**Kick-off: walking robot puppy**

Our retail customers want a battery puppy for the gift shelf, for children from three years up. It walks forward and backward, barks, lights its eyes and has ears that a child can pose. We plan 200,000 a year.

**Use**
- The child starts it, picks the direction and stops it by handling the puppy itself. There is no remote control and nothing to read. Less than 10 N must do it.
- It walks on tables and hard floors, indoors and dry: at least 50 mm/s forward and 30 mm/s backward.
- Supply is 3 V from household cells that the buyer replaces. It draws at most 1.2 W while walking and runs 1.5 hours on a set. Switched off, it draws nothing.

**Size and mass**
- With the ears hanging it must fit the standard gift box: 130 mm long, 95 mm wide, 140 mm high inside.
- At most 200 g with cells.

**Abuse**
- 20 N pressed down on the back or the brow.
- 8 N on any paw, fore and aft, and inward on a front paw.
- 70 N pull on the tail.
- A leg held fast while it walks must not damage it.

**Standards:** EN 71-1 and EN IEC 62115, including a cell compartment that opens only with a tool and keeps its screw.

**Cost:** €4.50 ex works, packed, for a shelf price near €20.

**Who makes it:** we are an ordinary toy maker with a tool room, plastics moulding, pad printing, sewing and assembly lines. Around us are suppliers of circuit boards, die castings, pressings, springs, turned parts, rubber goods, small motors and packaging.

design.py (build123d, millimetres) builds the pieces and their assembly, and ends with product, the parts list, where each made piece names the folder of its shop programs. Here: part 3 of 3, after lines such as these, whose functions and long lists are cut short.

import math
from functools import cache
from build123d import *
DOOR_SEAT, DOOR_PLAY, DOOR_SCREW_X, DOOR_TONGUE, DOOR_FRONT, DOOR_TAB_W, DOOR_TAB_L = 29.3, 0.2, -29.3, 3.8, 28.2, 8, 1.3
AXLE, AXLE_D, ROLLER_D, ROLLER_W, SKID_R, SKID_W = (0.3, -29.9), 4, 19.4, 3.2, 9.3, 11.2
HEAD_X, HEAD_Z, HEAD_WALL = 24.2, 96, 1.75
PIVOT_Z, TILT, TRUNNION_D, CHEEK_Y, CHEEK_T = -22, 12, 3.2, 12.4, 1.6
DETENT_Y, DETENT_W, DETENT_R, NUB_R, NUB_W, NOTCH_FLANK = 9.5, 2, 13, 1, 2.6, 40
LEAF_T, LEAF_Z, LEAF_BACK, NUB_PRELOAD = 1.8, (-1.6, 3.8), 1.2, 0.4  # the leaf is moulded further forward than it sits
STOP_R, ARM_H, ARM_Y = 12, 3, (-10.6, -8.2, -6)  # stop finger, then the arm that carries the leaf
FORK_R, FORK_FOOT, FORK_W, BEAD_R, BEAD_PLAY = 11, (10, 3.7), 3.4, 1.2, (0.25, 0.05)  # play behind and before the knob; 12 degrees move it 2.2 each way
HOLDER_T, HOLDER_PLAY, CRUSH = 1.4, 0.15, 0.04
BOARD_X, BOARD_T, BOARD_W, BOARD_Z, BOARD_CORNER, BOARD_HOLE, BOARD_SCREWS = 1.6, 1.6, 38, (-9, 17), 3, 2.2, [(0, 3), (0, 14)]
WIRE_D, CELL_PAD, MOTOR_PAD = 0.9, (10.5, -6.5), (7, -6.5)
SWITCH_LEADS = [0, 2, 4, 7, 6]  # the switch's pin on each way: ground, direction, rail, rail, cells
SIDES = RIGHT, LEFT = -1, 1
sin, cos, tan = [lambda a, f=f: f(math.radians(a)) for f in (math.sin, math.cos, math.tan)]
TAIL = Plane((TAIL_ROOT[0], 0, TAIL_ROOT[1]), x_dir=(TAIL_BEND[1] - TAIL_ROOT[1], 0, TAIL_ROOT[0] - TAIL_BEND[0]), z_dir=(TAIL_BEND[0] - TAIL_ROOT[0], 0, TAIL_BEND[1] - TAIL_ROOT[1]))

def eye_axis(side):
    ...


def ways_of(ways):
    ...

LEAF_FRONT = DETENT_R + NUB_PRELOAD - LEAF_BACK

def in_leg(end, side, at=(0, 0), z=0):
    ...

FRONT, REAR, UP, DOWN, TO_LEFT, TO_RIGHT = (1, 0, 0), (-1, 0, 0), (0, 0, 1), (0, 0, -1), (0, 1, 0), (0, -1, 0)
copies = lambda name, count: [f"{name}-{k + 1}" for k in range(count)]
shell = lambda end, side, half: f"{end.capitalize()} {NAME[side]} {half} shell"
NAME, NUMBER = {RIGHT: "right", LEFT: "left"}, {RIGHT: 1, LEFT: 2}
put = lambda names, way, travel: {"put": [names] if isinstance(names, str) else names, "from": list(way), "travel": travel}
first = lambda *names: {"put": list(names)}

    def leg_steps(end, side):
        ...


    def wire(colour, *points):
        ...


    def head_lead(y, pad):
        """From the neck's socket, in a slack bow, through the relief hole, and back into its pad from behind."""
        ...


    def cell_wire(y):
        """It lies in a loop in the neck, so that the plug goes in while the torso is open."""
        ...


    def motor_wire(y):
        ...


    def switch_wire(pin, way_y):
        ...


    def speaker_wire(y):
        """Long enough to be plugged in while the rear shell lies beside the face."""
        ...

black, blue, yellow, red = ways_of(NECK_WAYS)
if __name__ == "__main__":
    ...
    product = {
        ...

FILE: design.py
        "limbs": [{"name": "detent", "of": "Pivot bracket-1", "box": [[DETENT_R - 4, ARM_Y[2] + 0.1, LEAF_Z[0] - 1], [DETENT_R + 3, DETENT_Y + 3, LEAF_Z[1] + 1]],
                   "at": [HEAD_X + LEAF_FRONT - LEAF_T / 2, ARM_Y[2] + 0.1, HEAD_Z + PIVOT_Z], "axis": UP, "range": [0, 5.5]}],
        "followers": [{"joint": "detent", "between": ["Pivot bracket-1", "Face shell-1"], "toward": -1},
                      {"joint": "switch", "between": ["Switch slider-1", "Pivot bracket-1"], "pushed": True}],
        # The motor has the slow winding: rated 0.8 mN m, 4,500 rpm when walking, 0.38 A and 1.5 mN m stalled. Through 56 to 1 at 55%.
        "drives": [{"joint": "crank", "by": ["Motor-1", "Motor rotor-1"], "rated": 0.025, "peak": 0.046, "speed": 480}],
        "balances": True,
        "rolls": {"along": FRONT, "wheels": [[f"{NAME[side]} roller", f"Paw roller-{NUMBER[side]}"] for side in SIDES]},
        # One rail: 3 V from two LR03 cells in series, 0.25 A walking and 0.6 A at most (motor stalled, speaker and eyes on); plugs and switch bear 1 A.
        # Cells (red, black) and motor (yellow, blue) end in the neck's plug; its socket's leads go to J1, with the resetting fuse F1 against shorts, and to M1.
        # Mode switch, five wires to J2: one pole joins the cells to the rail with the head up or down and so stops everything with it level; the other tells U1 the way.
        # Motor: MOSFET H-bridge Q2 to Q5 (4 A), which pull-downs keep off until U1 drives it. Stalled, the motor takes the 1 W that it is rated for, and U1 ends each walk after 30 seconds.
        # Speaker: pulsed by Q1, two white wires to J3. Eye LEDs: on the board, from U1.
        "cables": [
            *[wire(colour, *run) for colour, y in (("red", red), ("black", black)) for run in (cell_wire(y), head_lead(y, CELL_PAD))],
            *[wire(colour, *run) for colour, y in (("yellow", yellow), ("blue", blue)) for run in (motor_wire(y), head_lead(y, MOTOR_PAD))],
            *[wire(colour, *switch_wire(pin, y)) for colour, pin, y in zip(("black", "green", "orange", "orange", "red"), SWITCH_LEADS, ways_of(len(SWITCH_LEADS)))],
            *[wire("white", *speaker_wire(y)) for y in ways_of(2)],
        ],
        "order": [
            first("Belly shell-1"),
            put("Door nut-1", UP, 12),
            {"group": "minus terminal", "steps": [first("Minus terminal-1"), put("Cell spring-1", REAR, 8)]},
            {"group": "bridge", "steps": [first("Bridge contact-1"), put("Cell spring-2", FRONT, 8)]},
            put("@minus terminal", DOWN, 22),
            put("Plus terminal-1", DOWN, 22),
            put("@bridge", DOWN, 18),
            {"group": "motor", "steps": [first("Motor-1", "Motor rotor-1"), put("Motor pinion-1", FRONT, 8)]},
            # The left crank lies in its bush and in a nest; the shaft is pressed through the gear into it. The press holds the right crank half a turn from the left.
            {"group": "gearbox", "steps": [
                first("Left gearbox half-1"),
                put("Crank-2", TO_LEFT, 16),
                put("Output gear-1", TO_RIGHT, 10),
                put("Crank shaft-1", TO_RIGHT, 24),
                put(copies("Gear pin", 2), TO_RIGHT, 18),
                put("Middle gear-1", TO_RIGHT, 18),
                put("@motor", TO_RIGHT, 22),
                put("Crown gear-1", TO_RIGHT, 16),
                put("Right gearbox half-1", TO_RIGHT, 16),
                put(copies("Gearbox screw", 2), TO_RIGHT, 20),
                put("Crank-1", TO_RIGHT, 16),
                *[put(f"{name}-{NUMBER[side]}", (0, side, 0), 16) for side in SIDES for name in ("Side link", "Rocker", "Leg carrier", "Crank washer", "Crank screw")]]},
            put("@gearbox", UP, 30),
            {"group": "board", "steps": [first("Control board-1"), put(["Switch socket-1", "Speaker socket-1"], REAR, 8)]},
            {"group": "bracket", "steps": [first("Pivot bracket-1"), put("Neck socket-1", FRONT, 4.5)]},
            {"group": "switch", "steps": [first("Switch holder-1"), put(["Mode switch-1", "Switch slider-1"], FRONT, 16)]},
            {"group": "rear head", "steps": [first("Rear head shell-1"), put("Speaker-1", FRONT, 32)]},
            # The head is built face down, shut and tried as a unit.
            {"group": "head", "steps": [
                first("Face shell-1"),
                put("Nose-1", FRONT, 10),
                put("Nose screw-1", REAR, 40),
                *[{"put": [f"Eye-{NUMBER[side]}"], "path": [list(eye_axis(side).z_dir * -7), [-30, 0, 0]]} for side in SIDES],
                put(copies("Light cup", 2), REAR, 30),
                put("@board", REAR, 20),
                put("@bracket", REAR, 25),
                {"put": ["@switch"], "turn": {"at": [HEAD_X + BOARD_X - HOLDER_T / 2, 0, HEAD_Z + PIVOT_Z + FORK_R], "axis": TO_RIGHT, "angle": 6}, "path": [[-5 * sin(6), 0, 5 * cos(6)], [-20, 0, 0]]},
                put(copies("Board screw", 2), REAR, 22),
                put(["Switch plug-1", "Speaker plug-1"], REAR, 16),
                put(["Right ear-1", "Left ear-1"], REAR, 30),
                put("@rear head", REAR, 30),
                put(copies("Head screw", 4), REAR, 32)]},
            {"group": "back", "steps": [
                first("Back shell-1"),
                {"put": ["Tail-1"], "turn": {"at": [-7.8, 0, 82.1], "axis": TO_RIGHT, "angle": 60}, "path": [[0, 0, -25]]},
                put("Collar-1", UP, 20),
                put("@head", UP, 20),
                put(copies("Bracket screw", 2), DOWN, 42),
                put("Neck plug-1", DOWN, 36)]},
            put("@back", UP, 30),
            put(copies("Torso screw", 4), DOWN, 26),
            *[move for end, side in (("front", RIGHT), ("front", LEFT), ("rear", LEFT), ("rear", RIGHT)) for move in leg_steps(end, side)],
            put(copies("Cell", 2), DOWN, 16),
            {"put": ["Cell door-1"], "turn": {"at": [DOOR_FRONT, 0, DOOR_SEAT - 1], "axis": TO_RIGHT, "angle": 6}, "path": [[-1.25, 0, -0.15], [0, 0, -3.2], [-25, 0, 0], [-45, 0, -4]]},
            put("Door screw-1", DOWN, 14),
        ],
        "show": [
            {"move": {"head tilt": TILT}, "seconds": 0.5},
            {"light": True, "move": {"crank": 1080, "roll": 195}, "seconds": 2.25, "steady": True},
            {"move": {"head tilt": -TILT}, "seconds": 0.7},
            {"light": True, "move": {"crank": 0, "roll": 90}, "seconds": 2.25, "steady": True},
            {"move": {"head tilt": 0}, "seconds": 0.5},
        ],
        "spec": {"grams": 145, "size": [None, None, 125], "volts": 3, "watts": 1.2, "run_hours": 1.5,
                 "loads": [{"on": "Back shell-1", "newtons": 20, "way": DOWN, "at": [-5, 0, 59]},
                           {"on": "Face shell-1", "newtons": 20, "way": DOWN, "at": [HEAD_X + 24, 0, HEAD_Z + 18]},
                           {"on": "Tail-1", "newtons": 70, "way": list(TAIL.z_dir), "at": list(TAIL.from_local_coords((0, 0, 4)))},
                           *[{"on": shell(end, RIGHT, "inner") + "-1", "newtons": 8, "way": way, "at": list(in_leg(end, RIGHT, AXLE).position)} for end, way in (("front", TO_LEFT), ("front", FRONT), ("rear", FRONT))]]},
    }
